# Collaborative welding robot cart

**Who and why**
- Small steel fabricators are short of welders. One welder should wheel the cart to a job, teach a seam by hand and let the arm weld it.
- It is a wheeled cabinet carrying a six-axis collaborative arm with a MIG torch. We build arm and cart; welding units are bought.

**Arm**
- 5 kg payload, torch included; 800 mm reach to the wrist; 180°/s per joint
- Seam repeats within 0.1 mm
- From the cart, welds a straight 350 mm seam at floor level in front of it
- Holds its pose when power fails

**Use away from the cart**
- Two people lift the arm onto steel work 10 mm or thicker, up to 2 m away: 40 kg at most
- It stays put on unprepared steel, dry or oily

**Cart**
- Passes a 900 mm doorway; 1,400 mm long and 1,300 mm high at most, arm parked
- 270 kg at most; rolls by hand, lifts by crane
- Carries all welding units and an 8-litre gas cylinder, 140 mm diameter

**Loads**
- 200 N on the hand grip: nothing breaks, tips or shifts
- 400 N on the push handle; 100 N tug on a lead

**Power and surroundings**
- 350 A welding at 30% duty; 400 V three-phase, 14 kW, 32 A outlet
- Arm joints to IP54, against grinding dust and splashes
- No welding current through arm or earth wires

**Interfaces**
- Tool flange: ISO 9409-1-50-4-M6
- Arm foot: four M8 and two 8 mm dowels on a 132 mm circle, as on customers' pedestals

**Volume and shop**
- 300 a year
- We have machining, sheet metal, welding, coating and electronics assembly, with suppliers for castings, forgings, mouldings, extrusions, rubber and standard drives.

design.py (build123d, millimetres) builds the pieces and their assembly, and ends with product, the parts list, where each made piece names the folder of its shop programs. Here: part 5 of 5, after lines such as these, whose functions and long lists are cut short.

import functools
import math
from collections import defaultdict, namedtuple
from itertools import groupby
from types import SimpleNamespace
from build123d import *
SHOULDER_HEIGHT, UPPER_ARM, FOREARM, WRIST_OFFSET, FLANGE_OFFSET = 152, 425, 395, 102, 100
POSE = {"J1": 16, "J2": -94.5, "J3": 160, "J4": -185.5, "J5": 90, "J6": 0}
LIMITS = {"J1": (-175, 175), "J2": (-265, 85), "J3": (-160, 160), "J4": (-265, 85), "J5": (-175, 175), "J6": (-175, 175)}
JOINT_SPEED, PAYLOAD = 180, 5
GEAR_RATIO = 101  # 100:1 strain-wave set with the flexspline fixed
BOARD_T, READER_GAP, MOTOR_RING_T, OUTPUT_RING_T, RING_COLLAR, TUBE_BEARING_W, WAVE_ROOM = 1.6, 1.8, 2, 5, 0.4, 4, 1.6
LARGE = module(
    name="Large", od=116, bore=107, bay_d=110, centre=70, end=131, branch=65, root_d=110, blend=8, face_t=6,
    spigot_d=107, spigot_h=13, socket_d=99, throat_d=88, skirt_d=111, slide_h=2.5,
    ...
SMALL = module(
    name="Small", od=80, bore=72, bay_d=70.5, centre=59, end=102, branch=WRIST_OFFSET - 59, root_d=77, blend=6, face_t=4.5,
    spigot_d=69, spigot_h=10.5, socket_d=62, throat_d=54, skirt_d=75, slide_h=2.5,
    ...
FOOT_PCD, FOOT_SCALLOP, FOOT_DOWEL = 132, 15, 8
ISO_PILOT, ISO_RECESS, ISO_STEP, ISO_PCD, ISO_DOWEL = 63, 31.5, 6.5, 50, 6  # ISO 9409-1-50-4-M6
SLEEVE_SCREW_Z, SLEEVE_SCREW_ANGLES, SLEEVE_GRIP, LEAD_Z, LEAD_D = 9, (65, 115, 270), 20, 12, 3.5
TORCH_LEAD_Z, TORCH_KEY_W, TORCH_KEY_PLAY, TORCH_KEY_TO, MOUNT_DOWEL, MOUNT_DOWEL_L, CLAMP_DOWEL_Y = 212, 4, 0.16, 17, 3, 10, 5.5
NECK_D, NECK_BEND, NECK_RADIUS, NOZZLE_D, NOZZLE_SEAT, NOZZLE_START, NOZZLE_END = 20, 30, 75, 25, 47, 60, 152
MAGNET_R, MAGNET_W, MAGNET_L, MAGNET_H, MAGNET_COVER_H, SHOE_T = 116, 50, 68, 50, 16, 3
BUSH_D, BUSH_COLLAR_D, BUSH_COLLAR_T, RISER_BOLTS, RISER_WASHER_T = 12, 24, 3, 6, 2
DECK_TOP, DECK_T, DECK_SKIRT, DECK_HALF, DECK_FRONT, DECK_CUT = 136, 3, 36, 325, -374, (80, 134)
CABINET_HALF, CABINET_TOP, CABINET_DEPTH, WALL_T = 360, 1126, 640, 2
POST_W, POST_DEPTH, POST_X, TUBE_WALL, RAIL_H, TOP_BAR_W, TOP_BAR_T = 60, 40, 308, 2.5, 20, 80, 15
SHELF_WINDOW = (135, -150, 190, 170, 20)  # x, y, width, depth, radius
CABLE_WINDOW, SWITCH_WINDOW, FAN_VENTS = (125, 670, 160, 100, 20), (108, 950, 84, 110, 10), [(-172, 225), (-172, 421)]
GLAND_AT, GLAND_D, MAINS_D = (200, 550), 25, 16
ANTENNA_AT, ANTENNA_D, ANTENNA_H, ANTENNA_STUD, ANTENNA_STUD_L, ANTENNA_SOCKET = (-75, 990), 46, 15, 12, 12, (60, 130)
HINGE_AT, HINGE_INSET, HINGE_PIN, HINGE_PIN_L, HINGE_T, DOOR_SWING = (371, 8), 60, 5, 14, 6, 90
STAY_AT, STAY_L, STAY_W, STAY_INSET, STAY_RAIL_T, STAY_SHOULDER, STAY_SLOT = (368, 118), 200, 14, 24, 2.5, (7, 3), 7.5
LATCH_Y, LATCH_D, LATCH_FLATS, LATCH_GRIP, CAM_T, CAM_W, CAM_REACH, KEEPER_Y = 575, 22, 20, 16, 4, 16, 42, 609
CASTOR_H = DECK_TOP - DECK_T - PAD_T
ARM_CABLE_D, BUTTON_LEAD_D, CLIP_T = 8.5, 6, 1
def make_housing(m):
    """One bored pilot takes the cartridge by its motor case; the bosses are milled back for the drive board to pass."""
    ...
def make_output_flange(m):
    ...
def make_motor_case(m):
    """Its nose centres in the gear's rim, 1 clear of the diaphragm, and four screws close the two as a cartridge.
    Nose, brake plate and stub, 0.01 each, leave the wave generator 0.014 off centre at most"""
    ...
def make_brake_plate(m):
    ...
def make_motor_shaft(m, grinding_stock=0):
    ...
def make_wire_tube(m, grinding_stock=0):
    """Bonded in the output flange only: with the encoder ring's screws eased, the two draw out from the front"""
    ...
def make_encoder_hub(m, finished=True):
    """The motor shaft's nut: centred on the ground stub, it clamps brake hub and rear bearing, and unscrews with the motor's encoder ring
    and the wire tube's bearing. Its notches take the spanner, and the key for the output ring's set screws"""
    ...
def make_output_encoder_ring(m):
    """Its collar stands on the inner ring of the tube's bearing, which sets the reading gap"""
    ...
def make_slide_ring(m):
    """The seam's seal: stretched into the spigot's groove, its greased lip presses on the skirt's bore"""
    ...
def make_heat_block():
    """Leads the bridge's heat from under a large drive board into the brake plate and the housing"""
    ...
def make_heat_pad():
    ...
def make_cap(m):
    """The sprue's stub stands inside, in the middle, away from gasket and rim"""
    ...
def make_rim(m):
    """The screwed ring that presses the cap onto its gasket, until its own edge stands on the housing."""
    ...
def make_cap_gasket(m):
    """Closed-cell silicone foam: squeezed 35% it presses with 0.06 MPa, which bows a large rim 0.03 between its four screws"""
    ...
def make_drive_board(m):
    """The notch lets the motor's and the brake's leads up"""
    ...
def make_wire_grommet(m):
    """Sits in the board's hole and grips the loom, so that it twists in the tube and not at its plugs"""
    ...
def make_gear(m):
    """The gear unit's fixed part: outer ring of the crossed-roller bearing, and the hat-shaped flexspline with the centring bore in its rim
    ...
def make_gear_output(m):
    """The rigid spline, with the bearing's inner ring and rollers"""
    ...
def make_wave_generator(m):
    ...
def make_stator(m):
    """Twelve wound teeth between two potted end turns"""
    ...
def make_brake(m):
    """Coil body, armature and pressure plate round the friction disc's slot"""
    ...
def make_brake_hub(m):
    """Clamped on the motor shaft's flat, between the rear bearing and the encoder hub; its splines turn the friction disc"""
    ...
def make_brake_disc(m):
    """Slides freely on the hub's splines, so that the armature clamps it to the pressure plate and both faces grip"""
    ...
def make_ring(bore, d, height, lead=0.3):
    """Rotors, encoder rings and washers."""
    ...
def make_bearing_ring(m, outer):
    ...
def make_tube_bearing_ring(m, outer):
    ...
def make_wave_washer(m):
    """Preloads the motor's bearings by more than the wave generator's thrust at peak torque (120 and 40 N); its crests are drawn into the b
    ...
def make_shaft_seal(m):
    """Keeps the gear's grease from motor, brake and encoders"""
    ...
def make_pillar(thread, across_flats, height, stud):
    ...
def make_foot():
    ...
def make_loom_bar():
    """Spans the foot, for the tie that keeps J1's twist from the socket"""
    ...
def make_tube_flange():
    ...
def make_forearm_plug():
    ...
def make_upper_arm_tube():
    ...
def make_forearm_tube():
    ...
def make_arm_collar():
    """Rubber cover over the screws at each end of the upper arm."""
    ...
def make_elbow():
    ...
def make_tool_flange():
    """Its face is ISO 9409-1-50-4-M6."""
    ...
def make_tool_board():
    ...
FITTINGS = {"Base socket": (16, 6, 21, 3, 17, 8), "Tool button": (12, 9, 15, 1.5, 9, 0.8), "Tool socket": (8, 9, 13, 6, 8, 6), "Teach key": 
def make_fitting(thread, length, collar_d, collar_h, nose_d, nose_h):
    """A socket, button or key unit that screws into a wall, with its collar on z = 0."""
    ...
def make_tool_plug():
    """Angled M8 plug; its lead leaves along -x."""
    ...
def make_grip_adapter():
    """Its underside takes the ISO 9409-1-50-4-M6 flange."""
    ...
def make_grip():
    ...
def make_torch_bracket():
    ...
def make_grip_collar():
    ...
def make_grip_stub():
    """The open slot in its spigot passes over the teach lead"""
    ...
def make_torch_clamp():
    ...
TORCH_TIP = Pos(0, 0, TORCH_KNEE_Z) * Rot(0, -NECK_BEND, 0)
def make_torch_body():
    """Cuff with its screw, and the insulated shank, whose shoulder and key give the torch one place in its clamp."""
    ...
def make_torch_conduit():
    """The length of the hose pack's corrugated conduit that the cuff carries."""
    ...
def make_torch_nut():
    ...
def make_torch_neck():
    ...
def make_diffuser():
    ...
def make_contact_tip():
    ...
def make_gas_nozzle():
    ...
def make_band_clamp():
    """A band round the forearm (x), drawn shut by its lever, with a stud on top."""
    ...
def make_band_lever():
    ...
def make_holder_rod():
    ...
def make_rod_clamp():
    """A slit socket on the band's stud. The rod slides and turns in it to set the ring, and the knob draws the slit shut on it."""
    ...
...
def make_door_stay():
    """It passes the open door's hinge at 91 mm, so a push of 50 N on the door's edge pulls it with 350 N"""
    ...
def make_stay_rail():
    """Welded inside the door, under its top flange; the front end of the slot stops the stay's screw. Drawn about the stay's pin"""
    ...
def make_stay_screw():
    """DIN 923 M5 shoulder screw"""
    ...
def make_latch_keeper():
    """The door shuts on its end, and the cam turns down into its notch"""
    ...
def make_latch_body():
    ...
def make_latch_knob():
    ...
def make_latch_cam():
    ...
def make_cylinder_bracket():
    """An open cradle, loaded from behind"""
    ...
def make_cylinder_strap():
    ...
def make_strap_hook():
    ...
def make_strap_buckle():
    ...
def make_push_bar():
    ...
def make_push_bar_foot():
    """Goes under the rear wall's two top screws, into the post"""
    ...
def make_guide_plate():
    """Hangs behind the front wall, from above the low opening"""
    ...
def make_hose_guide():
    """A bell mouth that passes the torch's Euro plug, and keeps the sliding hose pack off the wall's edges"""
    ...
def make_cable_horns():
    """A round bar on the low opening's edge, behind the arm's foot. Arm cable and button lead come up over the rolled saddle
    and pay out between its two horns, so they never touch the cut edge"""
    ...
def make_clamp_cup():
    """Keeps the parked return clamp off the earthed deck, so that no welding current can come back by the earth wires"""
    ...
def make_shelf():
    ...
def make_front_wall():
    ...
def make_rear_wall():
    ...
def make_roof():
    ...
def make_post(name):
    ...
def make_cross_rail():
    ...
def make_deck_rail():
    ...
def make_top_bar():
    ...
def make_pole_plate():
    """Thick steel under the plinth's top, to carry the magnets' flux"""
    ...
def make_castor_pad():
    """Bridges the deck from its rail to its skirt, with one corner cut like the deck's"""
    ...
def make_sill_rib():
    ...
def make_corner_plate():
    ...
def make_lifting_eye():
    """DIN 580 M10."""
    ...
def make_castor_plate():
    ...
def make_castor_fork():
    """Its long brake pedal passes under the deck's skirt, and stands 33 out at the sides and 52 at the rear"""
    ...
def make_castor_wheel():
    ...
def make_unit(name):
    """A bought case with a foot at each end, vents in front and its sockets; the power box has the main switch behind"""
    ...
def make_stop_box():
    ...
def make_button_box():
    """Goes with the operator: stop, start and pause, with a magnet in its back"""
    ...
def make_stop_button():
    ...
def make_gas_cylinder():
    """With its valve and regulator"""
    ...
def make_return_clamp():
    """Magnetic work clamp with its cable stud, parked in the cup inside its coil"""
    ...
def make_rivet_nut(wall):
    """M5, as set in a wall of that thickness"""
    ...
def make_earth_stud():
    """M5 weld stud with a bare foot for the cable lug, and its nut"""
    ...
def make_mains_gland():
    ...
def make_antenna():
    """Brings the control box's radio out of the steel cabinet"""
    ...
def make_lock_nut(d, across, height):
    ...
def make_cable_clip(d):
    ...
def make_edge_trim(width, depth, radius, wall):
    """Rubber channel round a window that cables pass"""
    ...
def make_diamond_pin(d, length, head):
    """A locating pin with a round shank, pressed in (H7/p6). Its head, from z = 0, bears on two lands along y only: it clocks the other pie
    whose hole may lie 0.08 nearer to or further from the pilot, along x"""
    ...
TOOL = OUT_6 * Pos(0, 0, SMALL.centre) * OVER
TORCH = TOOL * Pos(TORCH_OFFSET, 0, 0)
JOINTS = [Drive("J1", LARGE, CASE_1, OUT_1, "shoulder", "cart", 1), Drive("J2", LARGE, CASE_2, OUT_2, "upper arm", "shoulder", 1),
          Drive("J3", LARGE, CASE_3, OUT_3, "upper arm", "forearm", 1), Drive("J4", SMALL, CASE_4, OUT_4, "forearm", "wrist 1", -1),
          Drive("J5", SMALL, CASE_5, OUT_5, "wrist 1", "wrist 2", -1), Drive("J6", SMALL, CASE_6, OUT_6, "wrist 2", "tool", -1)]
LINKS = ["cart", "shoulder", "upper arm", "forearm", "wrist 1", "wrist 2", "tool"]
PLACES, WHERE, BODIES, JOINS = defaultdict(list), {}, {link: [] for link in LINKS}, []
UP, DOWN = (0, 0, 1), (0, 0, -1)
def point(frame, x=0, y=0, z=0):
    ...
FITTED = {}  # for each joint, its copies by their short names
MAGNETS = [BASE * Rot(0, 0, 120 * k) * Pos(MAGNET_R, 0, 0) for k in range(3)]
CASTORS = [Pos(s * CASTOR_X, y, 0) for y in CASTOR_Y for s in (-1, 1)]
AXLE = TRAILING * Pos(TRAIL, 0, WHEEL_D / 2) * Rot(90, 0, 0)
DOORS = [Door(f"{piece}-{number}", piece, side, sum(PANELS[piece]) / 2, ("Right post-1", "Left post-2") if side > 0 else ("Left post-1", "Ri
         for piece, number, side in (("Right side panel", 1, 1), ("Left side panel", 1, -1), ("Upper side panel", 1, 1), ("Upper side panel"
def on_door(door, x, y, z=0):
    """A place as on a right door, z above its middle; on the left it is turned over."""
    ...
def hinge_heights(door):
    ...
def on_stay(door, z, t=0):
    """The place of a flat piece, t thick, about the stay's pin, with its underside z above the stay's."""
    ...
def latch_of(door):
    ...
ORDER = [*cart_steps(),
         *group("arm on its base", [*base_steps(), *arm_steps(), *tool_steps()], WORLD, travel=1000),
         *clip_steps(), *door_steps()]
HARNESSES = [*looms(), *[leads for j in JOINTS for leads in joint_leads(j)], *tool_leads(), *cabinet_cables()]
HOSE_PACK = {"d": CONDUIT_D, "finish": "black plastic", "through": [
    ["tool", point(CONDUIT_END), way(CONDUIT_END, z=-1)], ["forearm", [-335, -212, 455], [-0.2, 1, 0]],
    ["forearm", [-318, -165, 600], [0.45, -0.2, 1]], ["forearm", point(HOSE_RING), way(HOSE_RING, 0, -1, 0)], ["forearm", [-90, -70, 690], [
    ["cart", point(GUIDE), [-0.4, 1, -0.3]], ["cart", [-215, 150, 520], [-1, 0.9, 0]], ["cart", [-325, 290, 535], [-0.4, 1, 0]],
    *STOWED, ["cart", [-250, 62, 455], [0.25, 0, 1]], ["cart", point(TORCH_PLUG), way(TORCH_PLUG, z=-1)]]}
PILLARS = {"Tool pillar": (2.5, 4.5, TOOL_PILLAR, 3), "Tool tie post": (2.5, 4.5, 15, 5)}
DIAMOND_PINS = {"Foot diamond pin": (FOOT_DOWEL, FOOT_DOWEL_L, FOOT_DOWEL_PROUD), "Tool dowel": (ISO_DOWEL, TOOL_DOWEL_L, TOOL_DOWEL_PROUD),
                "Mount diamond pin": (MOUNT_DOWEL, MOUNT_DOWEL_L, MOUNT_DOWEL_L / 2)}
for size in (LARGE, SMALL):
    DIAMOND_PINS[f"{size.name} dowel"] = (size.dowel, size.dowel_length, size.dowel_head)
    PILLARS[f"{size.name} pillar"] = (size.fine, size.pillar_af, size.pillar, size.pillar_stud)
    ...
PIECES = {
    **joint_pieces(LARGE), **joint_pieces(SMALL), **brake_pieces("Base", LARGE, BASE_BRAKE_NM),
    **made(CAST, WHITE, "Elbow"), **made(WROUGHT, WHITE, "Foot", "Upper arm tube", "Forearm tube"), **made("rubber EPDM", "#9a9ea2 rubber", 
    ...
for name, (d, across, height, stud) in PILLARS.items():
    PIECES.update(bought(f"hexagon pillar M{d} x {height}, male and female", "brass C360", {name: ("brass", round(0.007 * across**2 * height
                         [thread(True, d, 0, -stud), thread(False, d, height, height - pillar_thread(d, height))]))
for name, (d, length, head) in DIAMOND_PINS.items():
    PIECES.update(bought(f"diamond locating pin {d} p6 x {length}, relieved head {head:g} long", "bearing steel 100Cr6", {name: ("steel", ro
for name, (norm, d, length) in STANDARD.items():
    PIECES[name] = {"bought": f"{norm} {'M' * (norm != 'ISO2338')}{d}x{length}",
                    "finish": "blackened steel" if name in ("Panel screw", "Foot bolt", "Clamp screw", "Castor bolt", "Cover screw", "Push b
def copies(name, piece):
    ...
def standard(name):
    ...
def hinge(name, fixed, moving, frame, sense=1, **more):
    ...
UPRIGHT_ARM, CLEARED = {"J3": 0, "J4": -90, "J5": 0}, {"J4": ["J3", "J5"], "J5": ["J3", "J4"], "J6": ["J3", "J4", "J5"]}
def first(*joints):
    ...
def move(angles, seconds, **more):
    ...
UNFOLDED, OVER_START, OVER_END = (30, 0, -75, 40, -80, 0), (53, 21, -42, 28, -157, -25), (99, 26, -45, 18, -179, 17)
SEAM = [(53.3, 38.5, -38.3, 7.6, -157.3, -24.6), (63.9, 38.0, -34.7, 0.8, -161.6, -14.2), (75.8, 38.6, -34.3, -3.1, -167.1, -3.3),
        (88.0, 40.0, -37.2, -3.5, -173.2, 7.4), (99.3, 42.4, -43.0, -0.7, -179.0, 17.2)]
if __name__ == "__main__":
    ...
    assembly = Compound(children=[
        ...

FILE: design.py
        *copies("Large tube bearing inner", make_tube_bearing_ring(LARGE, False)),  # Large tube bearing inner
        *copies("Large tube bearing outer", make_tube_bearing_ring(LARGE, True)),  # Large tube bearing outer
        *copies("Large wave washer", make_wave_washer(LARGE)),  # Large wave washer
        *copies("Large lead bush", make_ring(LARGE.lead_hole - 1.2, 1.04 * LARGE.lead_hole, LARGE.plate_t, 0.2)),  # Large lead bush
        *copies("Large motor encoder ring", make_ring(LARGE.ring_bore, LARGE.ring_d, MOTOR_RING_T)),  # Large motor encoder ring
        *copies("Large output encoder ring", make_output_encoder_ring(LARGE)),  # Large output encoder ring
        *copies("Large pillar", make_pillar(LARGE.fine, LARGE.pillar_af, LARGE.pillar, LARGE.pillar_stud)),  # Large pillar
        *copies("Large tie post", make_pillar(*PILLARS["Large tie post"])),  # Large tie post
        *copies("Small housing", make_housing(SMALL)),  # Small housing
        *copies("Small output flange", make_output_flange(SMALL)),  # Small output flange
        *copies("Small motor case", make_motor_case(SMALL)),  # Small motor case
        *copies("Small brake plate", make_brake_plate(SMALL)),  # Small brake plate
        *copies("Small motor shaft", make_motor_shaft(SMALL)),  # Small motor shaft
        *copies("Small wire tube", make_wire_tube(SMALL)),  # Small wire tube
        *copies("Small encoder hub", make_encoder_hub(SMALL)),  # Small encoder hub
        *copies("Small slide ring", make_slide_ring(SMALL)),  # Small slide ring
        *copies("Small cap", make_cap(SMALL)),  # Small cap
        *copies("Small rim", make_rim(SMALL)),  # Small rim
        *copies("Small cap gasket", make_cap_gasket(SMALL)),  # Small cap gasket
        *copies("Small drive board", make_drive_board(SMALL)),  # Small drive board
        *copies("Small wire grommet", make_wire_grommet(SMALL)),  # Small wire grommet
        *copies("Small gear", make_gear(SMALL)),  # Small gear
        *copies("Small gear output", make_gear_output(SMALL)),  # Small gear output
        *copies("Small wave generator", make_wave_generator(SMALL)),  # Small wave generator
        *copies("Small stator", make_stator(SMALL)),  # Small stator
        *copies("Small rotor", make_ring(SMALL.rotor_seat, SMALL.rotor_d, SMALL.stator_h - 7)),  # Small rotor
        *copies("Small brake", make_brake(SMALL)),  # Small brake
        *copies("Small brake hub", make_brake_hub(SMALL)),  # Small brake hub
        *copies("Small brake disc", make_brake_disc(SMALL)),  # Small brake disc
        *copies("Small shaft seal", make_shaft_seal(SMALL)),  # Small shaft seal
        *copies("Small bearing inner", make_bearing_ring(SMALL, outer=False)),  # Small bearing inner
        *copies("Small bearing outer", make_bearing_ring(SMALL, outer=True)),  # Small bearing outer
        *copies("Small tube bearing inner", make_tube_bearing_ring(SMALL, False)),  # Small tube bearing inner
        *copies("Small tube bearing outer", make_tube_bearing_ring(SMALL, True)),  # Small tube bearing outer
        *copies("Small wave washer", make_wave_washer(SMALL)),  # Small wave washer
        *copies("Small lead bush", make_ring(SMALL.lead_hole - 1.2, 1.04 * SMALL.lead_hole, SMALL.plate_t, 0.2)),  # Small lead bush
        *copies("Small motor encoder ring", make_ring(SMALL.ring_bore, SMALL.ring_d, MOTOR_RING_T)),  # Small motor encoder ring
        *copies("Small output encoder ring", make_output_encoder_ring(SMALL)),  # Small output encoder ring
        *copies("Small pillar", make_pillar(SMALL.fine, SMALL.pillar_af, SMALL.pillar, SMALL.pillar_stud)),  # Small pillar
        *copies("Small tie post", make_pillar(*PILLARS["Small tie post"])),  # Small tie post
        *copies("Large dowel", make_diamond_pin(*DIAMOND_PINS["Large dowel"])),  # Large dowel
        *standard("Large radial screw"),  # Large radial screw
        *standard("Large output screw"),  # Large output screw
        *standard("Large gear screw"),  # Large gear screw
        *standard("Large case screw"),  # Large case screw
        *standard("Large brake screw"),  # Large brake screw
        *standard("Large board pin"),  # Large board pin
        *standard("Large board screw"),  # Large board screw
        *standard("Large cap screw"),  # Large cap screw
        *copies("Small dowel", make_diamond_pin(*DIAMOND_PINS["Small dowel"])),  # Small dowel
        *standard("Small radial screw"),  # Small radial screw
        *standard("Small output screw"),  # Small output screw
        *standard("Small gear screw"),  # Small gear screw
        *standard("Small case screw"),  # Small case screw
        *standard("Small brake screw"),  # Small brake screw
        *standard("Small board pin"),  # Small board pin
        *standard("Small board screw"),  # Small board screw
        *standard("Small cap screw"),  # Small cap screw
        *copies("Heat block", make_heat_block()),  # Heat block
        *copies("Heat pad", make_heat_pad()),  # Heat pad
        *copies("Foot", make_foot()),  # Foot
        *copies("Loom bar", make_loom_bar()),  # Loom bar
        *copies("Tube flange", make_tube_flange()),  # Tube flange
        *copies("Upper arm tube", make_upper_arm_tube()),  # Upper arm tube
        *copies("Arm collar", make_arm_collar()),  # Arm collar
        *copies("Elbow", make_elbow()),  # Elbow
        *copies("Forearm tube", make_forearm_tube()),  # Forearm tube
        *copies("Forearm plug", make_forearm_plug()),  # Forearm plug
        *copies("Tool flange", make_tool_flange()),  # Tool flange
        *copies("Tool board", make_tool_board()),  # Tool board
        *copies("Tool plug", make_tool_plug()),  # Tool plug
        *copies("Grip adapter", make_grip_adapter()),  # Grip adapter
        *copies("Grip", make_grip()),  # Grip
        *copies("Torch bracket", make_torch_bracket()),  # Torch bracket
        *copies("Grip collar", make_grip_collar()),  # Grip collar
        *copies("Grip stub", make_grip_stub()),  # Grip stub
        *copies("Torch clamp", make_torch_clamp()),  # Torch clamp
        *copies("Torch body", make_torch_body()),  # Torch body
        *copies("Torch conduit", make_torch_conduit()),  # Torch conduit
        *copies("Torch nut", make_torch_nut()),  # Torch nut
        *copies("Torch neck", make_torch_neck()),  # Torch neck
        *copies("Diffuser", make_diffuser()),  # Diffuser
        *copies("Contact tip", make_contact_tip()),  # Contact tip
        *copies("Gas nozzle", make_gas_nozzle()),  # Gas nozzle
        *copies("Band clamp", make_band_clamp()),  # Band clamp
        *copies("Band lever", make_band_lever()),  # Band lever
        *copies("Holder rod", make_holder_rod()),  # Holder rod
        *copies("Rod clamp", make_rod_clamp()),  # Rod clamp
        *copies("Star knob", make_star_knob()),  # Star knob
        *copies("Ring swivel", make_ring_swivel()),  # Ring swivel
        *copies("Hose ring", make_hose_ring("Hose ring")),  # Hose ring
        *copies("Hose ring cap", make_hose_ring("Hose ring cap")),  # Hose ring cap
        *copies("Centre plate", make_centre_plate()),  # Centre plate
        *copies("Insulator", make_insulator()),  # Insulator
        *copies("Insulating bush", make_insulating_bush()),  # Insulating bush
        *copies("Riser", make_riser()),  # Riser
        *copies("Magnet body", make_magnet_body()),  # Magnet body
        *copies("Magnet cover", make_magnet_cover()),  # Magnet cover
        *copies("Magnet shoe", make_magnet_shoe()),  # Magnet shoe
        *copies("Magnet handle", make_magnet_handle()),  # Magnet handle
        *copies("Shelf", make_shelf()),  # Shelf
        *copies("Front wall", make_front_wall()),  # Front wall
        *copies("Rear wall", make_rear_wall()),  # Rear wall
        *copies("Roof", make_roof()),  # Roof
        *copies("Cross rail", make_cross_rail()),  # Cross rail
        *copies("Deck rail", make_deck_rail()),  # Deck rail
        *copies("Top bar", make_top_bar()),  # Top bar
        *copies("Pole plate", make_pole_plate()),  # Pole plate
        *copies("Castor pad", make_castor_pad()),  # Castor pad
        *copies("Sill rib", make_sill_rib()),  # Sill rib
        *copies("Corner plate", make_corner_plate()),  # Corner plate
        *copies("Lifting eye", make_lifting_eye()),  # Lifting eye
        *copies("Castor plate", make_castor_plate()),  # Castor plate
        *copies("Castor fork", make_castor_fork()),  # Castor fork
        *copies("Castor wheel", make_castor_wheel()),  # Castor wheel
        *copies("Stop box", make_stop_box()),  # Stop box
        *copies("Stop button", make_stop_button()),  # Stop button
        *copies("Gas cylinder", make_gas_cylinder()),  # Gas cylinder
        *copies("Return clamp", make_return_clamp()),  # Return clamp
        *copies("Earth stud", make_earth_stud()),  # Earth stud
        *copies("Mains gland", make_mains_gland()),  # Mains gland
        *copies("Gland nut", make_lock_nut(GLAND_D, 32, 6)),  # Gland nut
        *copies("Antenna", make_antenna()),  # Antenna
        *copies("Antenna nut", make_lock_nut(ANTENNA_STUD, 17, 4)),  # Antenna nut
        *copies("Deck", make_folded("Deck")),  # Deck
        *copies("Plinth", make_folded("Plinth")),  # Plinth
        *copies("Sill", make_folded("Sill")),  # Sill
        *copies("Upper side panel", make_side_panel("Upper side panel")),  # Upper side panel
        *copies("Right side panel", make_side_panel("Right side panel")),  # Right side panel
        *copies("Left side panel", make_side_panel("Left side panel")),  # Left side panel
        *copies("Cylinder bracket", make_cylinder_bracket()),  # Cylinder bracket
        *copies("Cylinder strap", make_cylinder_strap()),  # Cylinder strap
        *copies("Strap hook", make_strap_hook()),  # Strap hook
        *copies("Strap buckle", make_strap_buckle()),  # Strap buckle
        *copies("Frame lug", make_frame_lug()),  # Frame lug
        *copies("Door lug", make_door_lug()),  # Door lug
        *copies("Stay lug", make_stay_lug()),  # Stay lug
        *copies("Door stay", make_door_stay()),  # Door stay
        *copies("Stay rail", make_stay_rail()),  # Stay rail
        *copies("Stay screw", make_stay_screw()),  # Stay screw
        *copies("Latch keeper", make_latch_keeper()),  # Latch keeper
        *copies("Latch body", make_latch_body()),  # Latch body
        *copies("Latch knob", make_latch_knob()),  # Latch knob
        *copies("Latch cam", make_latch_cam()),  # Latch cam
        *copies("Latch nut", make_lock_nut(LATCH_D, 27, 4)),  # Latch nut
        *copies("Push bar", make_push_bar()),  # Push bar
        *copies("Push bar foot", make_push_bar_foot()),  # Push bar foot
        *copies("Guide plate", make_guide_plate()),  # Guide plate
        *copies("Hose guide", make_hose_guide()),  # Hose guide
        *copies("Cable saddle", make_folded("Cable saddle")),  # Cable saddle
        *copies("Cable horns", make_cable_horns()),  # Cable horns
        *copies("Clamp cup", make_clamp_cup()),  # Clamp cup
        *copies("Button box", make_button_box()),  # Button box
        *copies("Arm cable clip", make_cable_clip(ARM_CABLE_D)),  # Arm cable clip
        *copies("Button lead clip", make_cable_clip(BUTTON_LEAD_D)),  # Button lead clip
        *copies("Right post", make_post("Right post")),  # Right post
        *copies("Left post", make_post("Left post")),  # Left post
        *copies("Welder", make_unit("Welder")),  # Welder
        *copies("Wire feeder", make_unit("Wire feeder")),  # Wire feeder
        *copies("Control box", make_unit("Control box")),  # Control box
        *copies("Power box", make_unit("Power box")),  # Power box
        *copies("Base socket", make_fitting(*FITTINGS["Base socket"])),  # Base socket
        *copies("Tool button", make_fitting(*FITTINGS["Tool button"])),  # Tool button
        *copies("Tool socket", make_fitting(*FITTINGS["Tool socket"])),  # Tool socket
        *copies("Teach key", make_fitting(*FITTINGS["Teach key"])),  # Teach key
        *copies("Tool pillar", make_pillar(*PILLARS["Tool pillar"])),  # Tool pillar
        *copies("Tool tie post", make_pillar(*PILLARS["Tool tie post"])),  # Tool tie post
        *copies("Rivet nut", make_rivet_nut(TUBE_WALL)),  # Rivet nut
        *copies("Plate rivet nut", make_rivet_nut(DECK_T)),  # Plate rivet nut
        *copies("Shelf trim", make_edge_trim(*SHELF_WINDOW[2:], TUBE_WALL)),  # Shelf trim
        *copies("Wall trim", make_edge_trim(*CABLE_WINDOW[2:], WALL_T)),  # Wall trim
        *copies("Lead grommet", make_ring(LEAD_D, 6.3, 9)),  # Lead grommet
        *copies("Riser washer", make_ring(8.4, BUSH_COLLAR_D, RISER_WASHER_T, 0)),  # Riser washer
        *standard("Wave generator screw"),  # Wave generator screw
        *standard("Encoder ring screw"),  # Encoder ring screw
        *standard("Tool board screw"),  # Tool board screw
        *standard("Adapter screw"),  # Adapter screw
        *copies("Tool dowel", make_diamond_pin(*DIAMOND_PINS["Tool dowel"])),  # Tool dowel
        *standard("Grip screw"),  # Grip screw
        *standard("Collar bolt"),  # Collar bolt
        *standard("Stub screw"),  # Stub screw
        *standard("Clamp screw"),  # Clamp screw
        *standard("Foot bolt"),  # Foot bolt
        *standard("Foot dowel"),  # Foot dowel
        *copies("Foot diamond pin", make_diamond_pin(*DIAMOND_PINS["Foot diamond pin"])),  # Foot diamond pin
        *standard("Riser bolt"),  # Riser bolt
        *standard("Magnet screw"),  # Magnet screw
        *standard("Castor bolt"),  # Castor bolt
        *standard("Panel screw"),  # Panel screw
        *standard("Corner screw"),  # Corner screw
        *standard("Post screw"),  # Post screw
        *standard("Cover screw"),  # Cover screw
        *standard("Link pin"),  # Link pin
        *standard("Mount dowel"),  # Mount dowel
        *copies("Mount diamond pin", make_diamond_pin(*DIAMOND_PINS["Mount diamond pin"])),  # Mount diamond pin
        *standard("Heat block screw"),  # Heat block screw
        *standard("Earth screw"),  # Earth screw
        *standard("Loom bar screw"),  # Loom bar screw
        *standard("Hinge pin"),  # Hinge pin
        *standard("Push bar screw"),  # Push bar screw
        *standard("Hose ring screw"),  # Hose ring screw
        *standard("Cup screw"),  # Cup screw
    ])

    product = {
        "name": "Collaborative welding cart",
        "yearly": 300,
        "pieces": PIECES,
        "bodies": BODIES,
        "joins": JOINS,
        "joints": [
            *[hinge(j.name, LINKS[k], LINKS[k + 1], j.case * Pos(0, 0, j.m.floor + j.m.gear_step), j.sense,
                    range=[limit - POSE[j.name] for limit in LIMITS[j.name]], **first(*CLEARED.get(j.name, []))) for k, j in enumerate(JOINTS)],
            *[hinge(f"{j.name} motor", j.case_link, f"{j.name} rotor", j.case * Pos(0, 0, j.m.front_bearing), j.sense) for j in JOINTS],
            *[hinge(f"magnet {k}", "cart", f"handle {k}", at * Pos(0, 0, MAGNET_H), range=[0, 180], holds_by=[f"Magnet body-{k}", f"Magnet handle-{k}"])
              for k, at in enumerate(MAGNETS, 1)],
            *[hinge(f"door {k}", "cart", f"door {k}", on_door(door, *HINGE_AT, hinge_heights(door)[0]), -1, range=[0, DOOR_SWING], holds_by="hand",
                    after={f"latch {k}": 90}) for k, door in enumerate(DOORS, 1)],
            *[hinge(f"stay {k}", "cart", f"stay {k}", on_stay(door, HINGE_T / 2), -1) for k, door in enumerate(DOORS, 1)],
            *[hinge(f"latch {k}", f"door {k}", f"latch {k}", latch_of(door), door.side, range=[0, 90], holds_by=[f"Latch body-{k}", f"Latch knob-{k}"])
              for k, door in enumerate(DOORS, 1)],
            *[hinge(f"swivel {k}", "cart", f"fork {k}", at * Pos(0, 0, CASTOR_H - 12)) for k, at in enumerate(CASTORS, 1)],
            *[hinge(f"castor {k}", f"fork {k}", f"wheel {k}", at * AXLE) for k, at in enumerate(CASTORS, 1)]],
        "loops": [{"between": [f"door {k}", f"stay {k}"], "type": "slot", "at": point(on_stay(door, -STAY_RAIL_T / 2), y=STAY_L), "axis": list(UP), "along": [0, 1, 0]}
                  for k, door in enumerate(DOORS, 1)],
        "stops": [{"joint": f"door {k}", "at": at, "between": pair} for k, door in enumerate(DOORS, 1)
                  for at, pair in ((0, [door.copy, f"Latch keeper-{k}"]), (DOOR_SWING, [f"Stay rail-{k}", f"Stay screw-{k}"]))],

        "couples": [{"follows": f"{j.name} motor", "drive": j.name, "ratio": GEAR_RATIO if j.case_link == LINKS[k] else -GEAR_RATIO,
                     "between": FITTED[j.name]["wave generator"] + FITTED[j.name]["gear output" if j.case_link == LINKS[k] else "gear"],
                     "unit": True} for k, j in enumerate(JOINTS)],
        # Large: 1.72 Nm x 101 x 0.75 = 130 Nm; J2 holds 97 Nm with grip and torch, and 121 Nm with the whole payload.
        # Small: 0.3 Nm x 101 x 0.6 = 18 Nm, of which the gear bears 14; J4 holds 9 and 12 Nm. The peaks are the controller's limits.
        # The gears' limits for average torque are 140 and 14 Nm. Top speed and full torque don't come together; the supply's peak carries a move's two seconds.
        # The brakes hold 242 Nm at J2 and J3 (twice J2's load), 162 Nm at J1 and 30 Nm in the wrist, and the gears' friction adds to that.
        "drives": [{"joint": j.name, "by": FITTED[j.name]["stator"] + FITTED[j.name]["rotor"], "rated": j.m.rated,
                    "peak": j.m.peak, "speed": JOINT_SPEED, "brake": True} for j in JOINTS],
        "tools": [{"on": "Tool flange-1", "at": point(TOOL, z=FLANGE_OFFSET), "payload_kg": PAYLOAD}],
        "rolls": {"along": [0, 1, 0], "wheels": [[f"castor {k}", f"Castor wheel-{k}"] for k in (1, 2, 3, 4)]},
        "harnesses": HARNESSES,
        # Supplies, drivers and inputs:
        #   3 x 400 V, 22 A: mains lead -> power box (main switch, breakers) -> welder, 19 A; one phase, 230 V, 3 A -> control box; earth -> shelf -> frame,
        #   and from the frame by a wire each to walls, roof and side panels.
        #   48 V, 8 A (17 A peak): control box -> arm cable -> base socket -> power pair from drive board to drive board -> tool board.
        #   A 5 A fuse on J3's board guards the wrist's thinner wires, and one of 2 A the tool board. The arm cable's earth core ends on a screw in the foot.
        #   On each drive board: 12 V, 0.3 A for the gate drivers, and from it 3.3 V, 0.2 A for controller, encoder readers and CAN FD.
        #   Motors: each board's six-transistor bridge, by the motor's own leads; J1 to J3 12 A (14 A peak), J4 to J6 2.5 A (4 A peak).
        #   Brakes, 48 V, 0.75 A: stop relay -> a core of their own in arm cable and looms -> coil -> each board's low-side switch; without it their springs apply them.
        #   Encoders: under each board one reader for the motor and two for the output; positions and commands go by the bus pair, which the tool board terminates.
        #   24 V, 1.5 A: tool board -> its fast 2 A outlet fuse -> tool socket -> teach lead -> teaching key (RS485). The flange's button has an input on the tool board.
        #   Stop buttons, on the rear wall and on the operator's button box: two channels each to the control box, whose relay cuts the 48 V, the brake line and the welder's enable.
        #   Arc, 350 A: welder -> welding lead -> feeder -> hose pack -> torch, and back by clamp and return lead. 42 V, 4 A: welder -> feeder's motor and gas valve.
        #   Programming: control box -> antenna lead -> antenna outside the rear wall.
        "cables": [HOSE_PACK],
        "order": ORDER,
        "show": [move(UNFOLDED, 0.8), move(OVER_START, 0.8), move(SEAM[0], 0.4), *[move(angles, 0.6, steady=True) for angles in SEAM[1:]],
                 move(OVER_END, 0.4), move(UNFOLDED, 0.8), move([0] * 6, 0.8)],
        "spec": {"grams": 225000, "size": [810, 1252, 1172], "volts": 400, "watts": 14000,
                 "loads": [{"on": "Tool flange-1", "newtons": 10 * PAYLOAD, "way": list(DOWN)}, {"on": "Grip-1", "newtons": 200, "way": [0, -1, 0]}],
                 "mates": [["Tool flange-1", f"PCD {ISO_PCD}"], ["Foot-1", f"PCD {FOOT_PCD}"]],
                 "flows": [{"of": "argon", "bar": 0.3, "in": point(TORCH, z=TORCH_LEAD_Z + 3), "out": point(TORCH * TORCH_TIP, 0, 7, NOZZLE_END - 4), "bore": 1.5}]},
    }
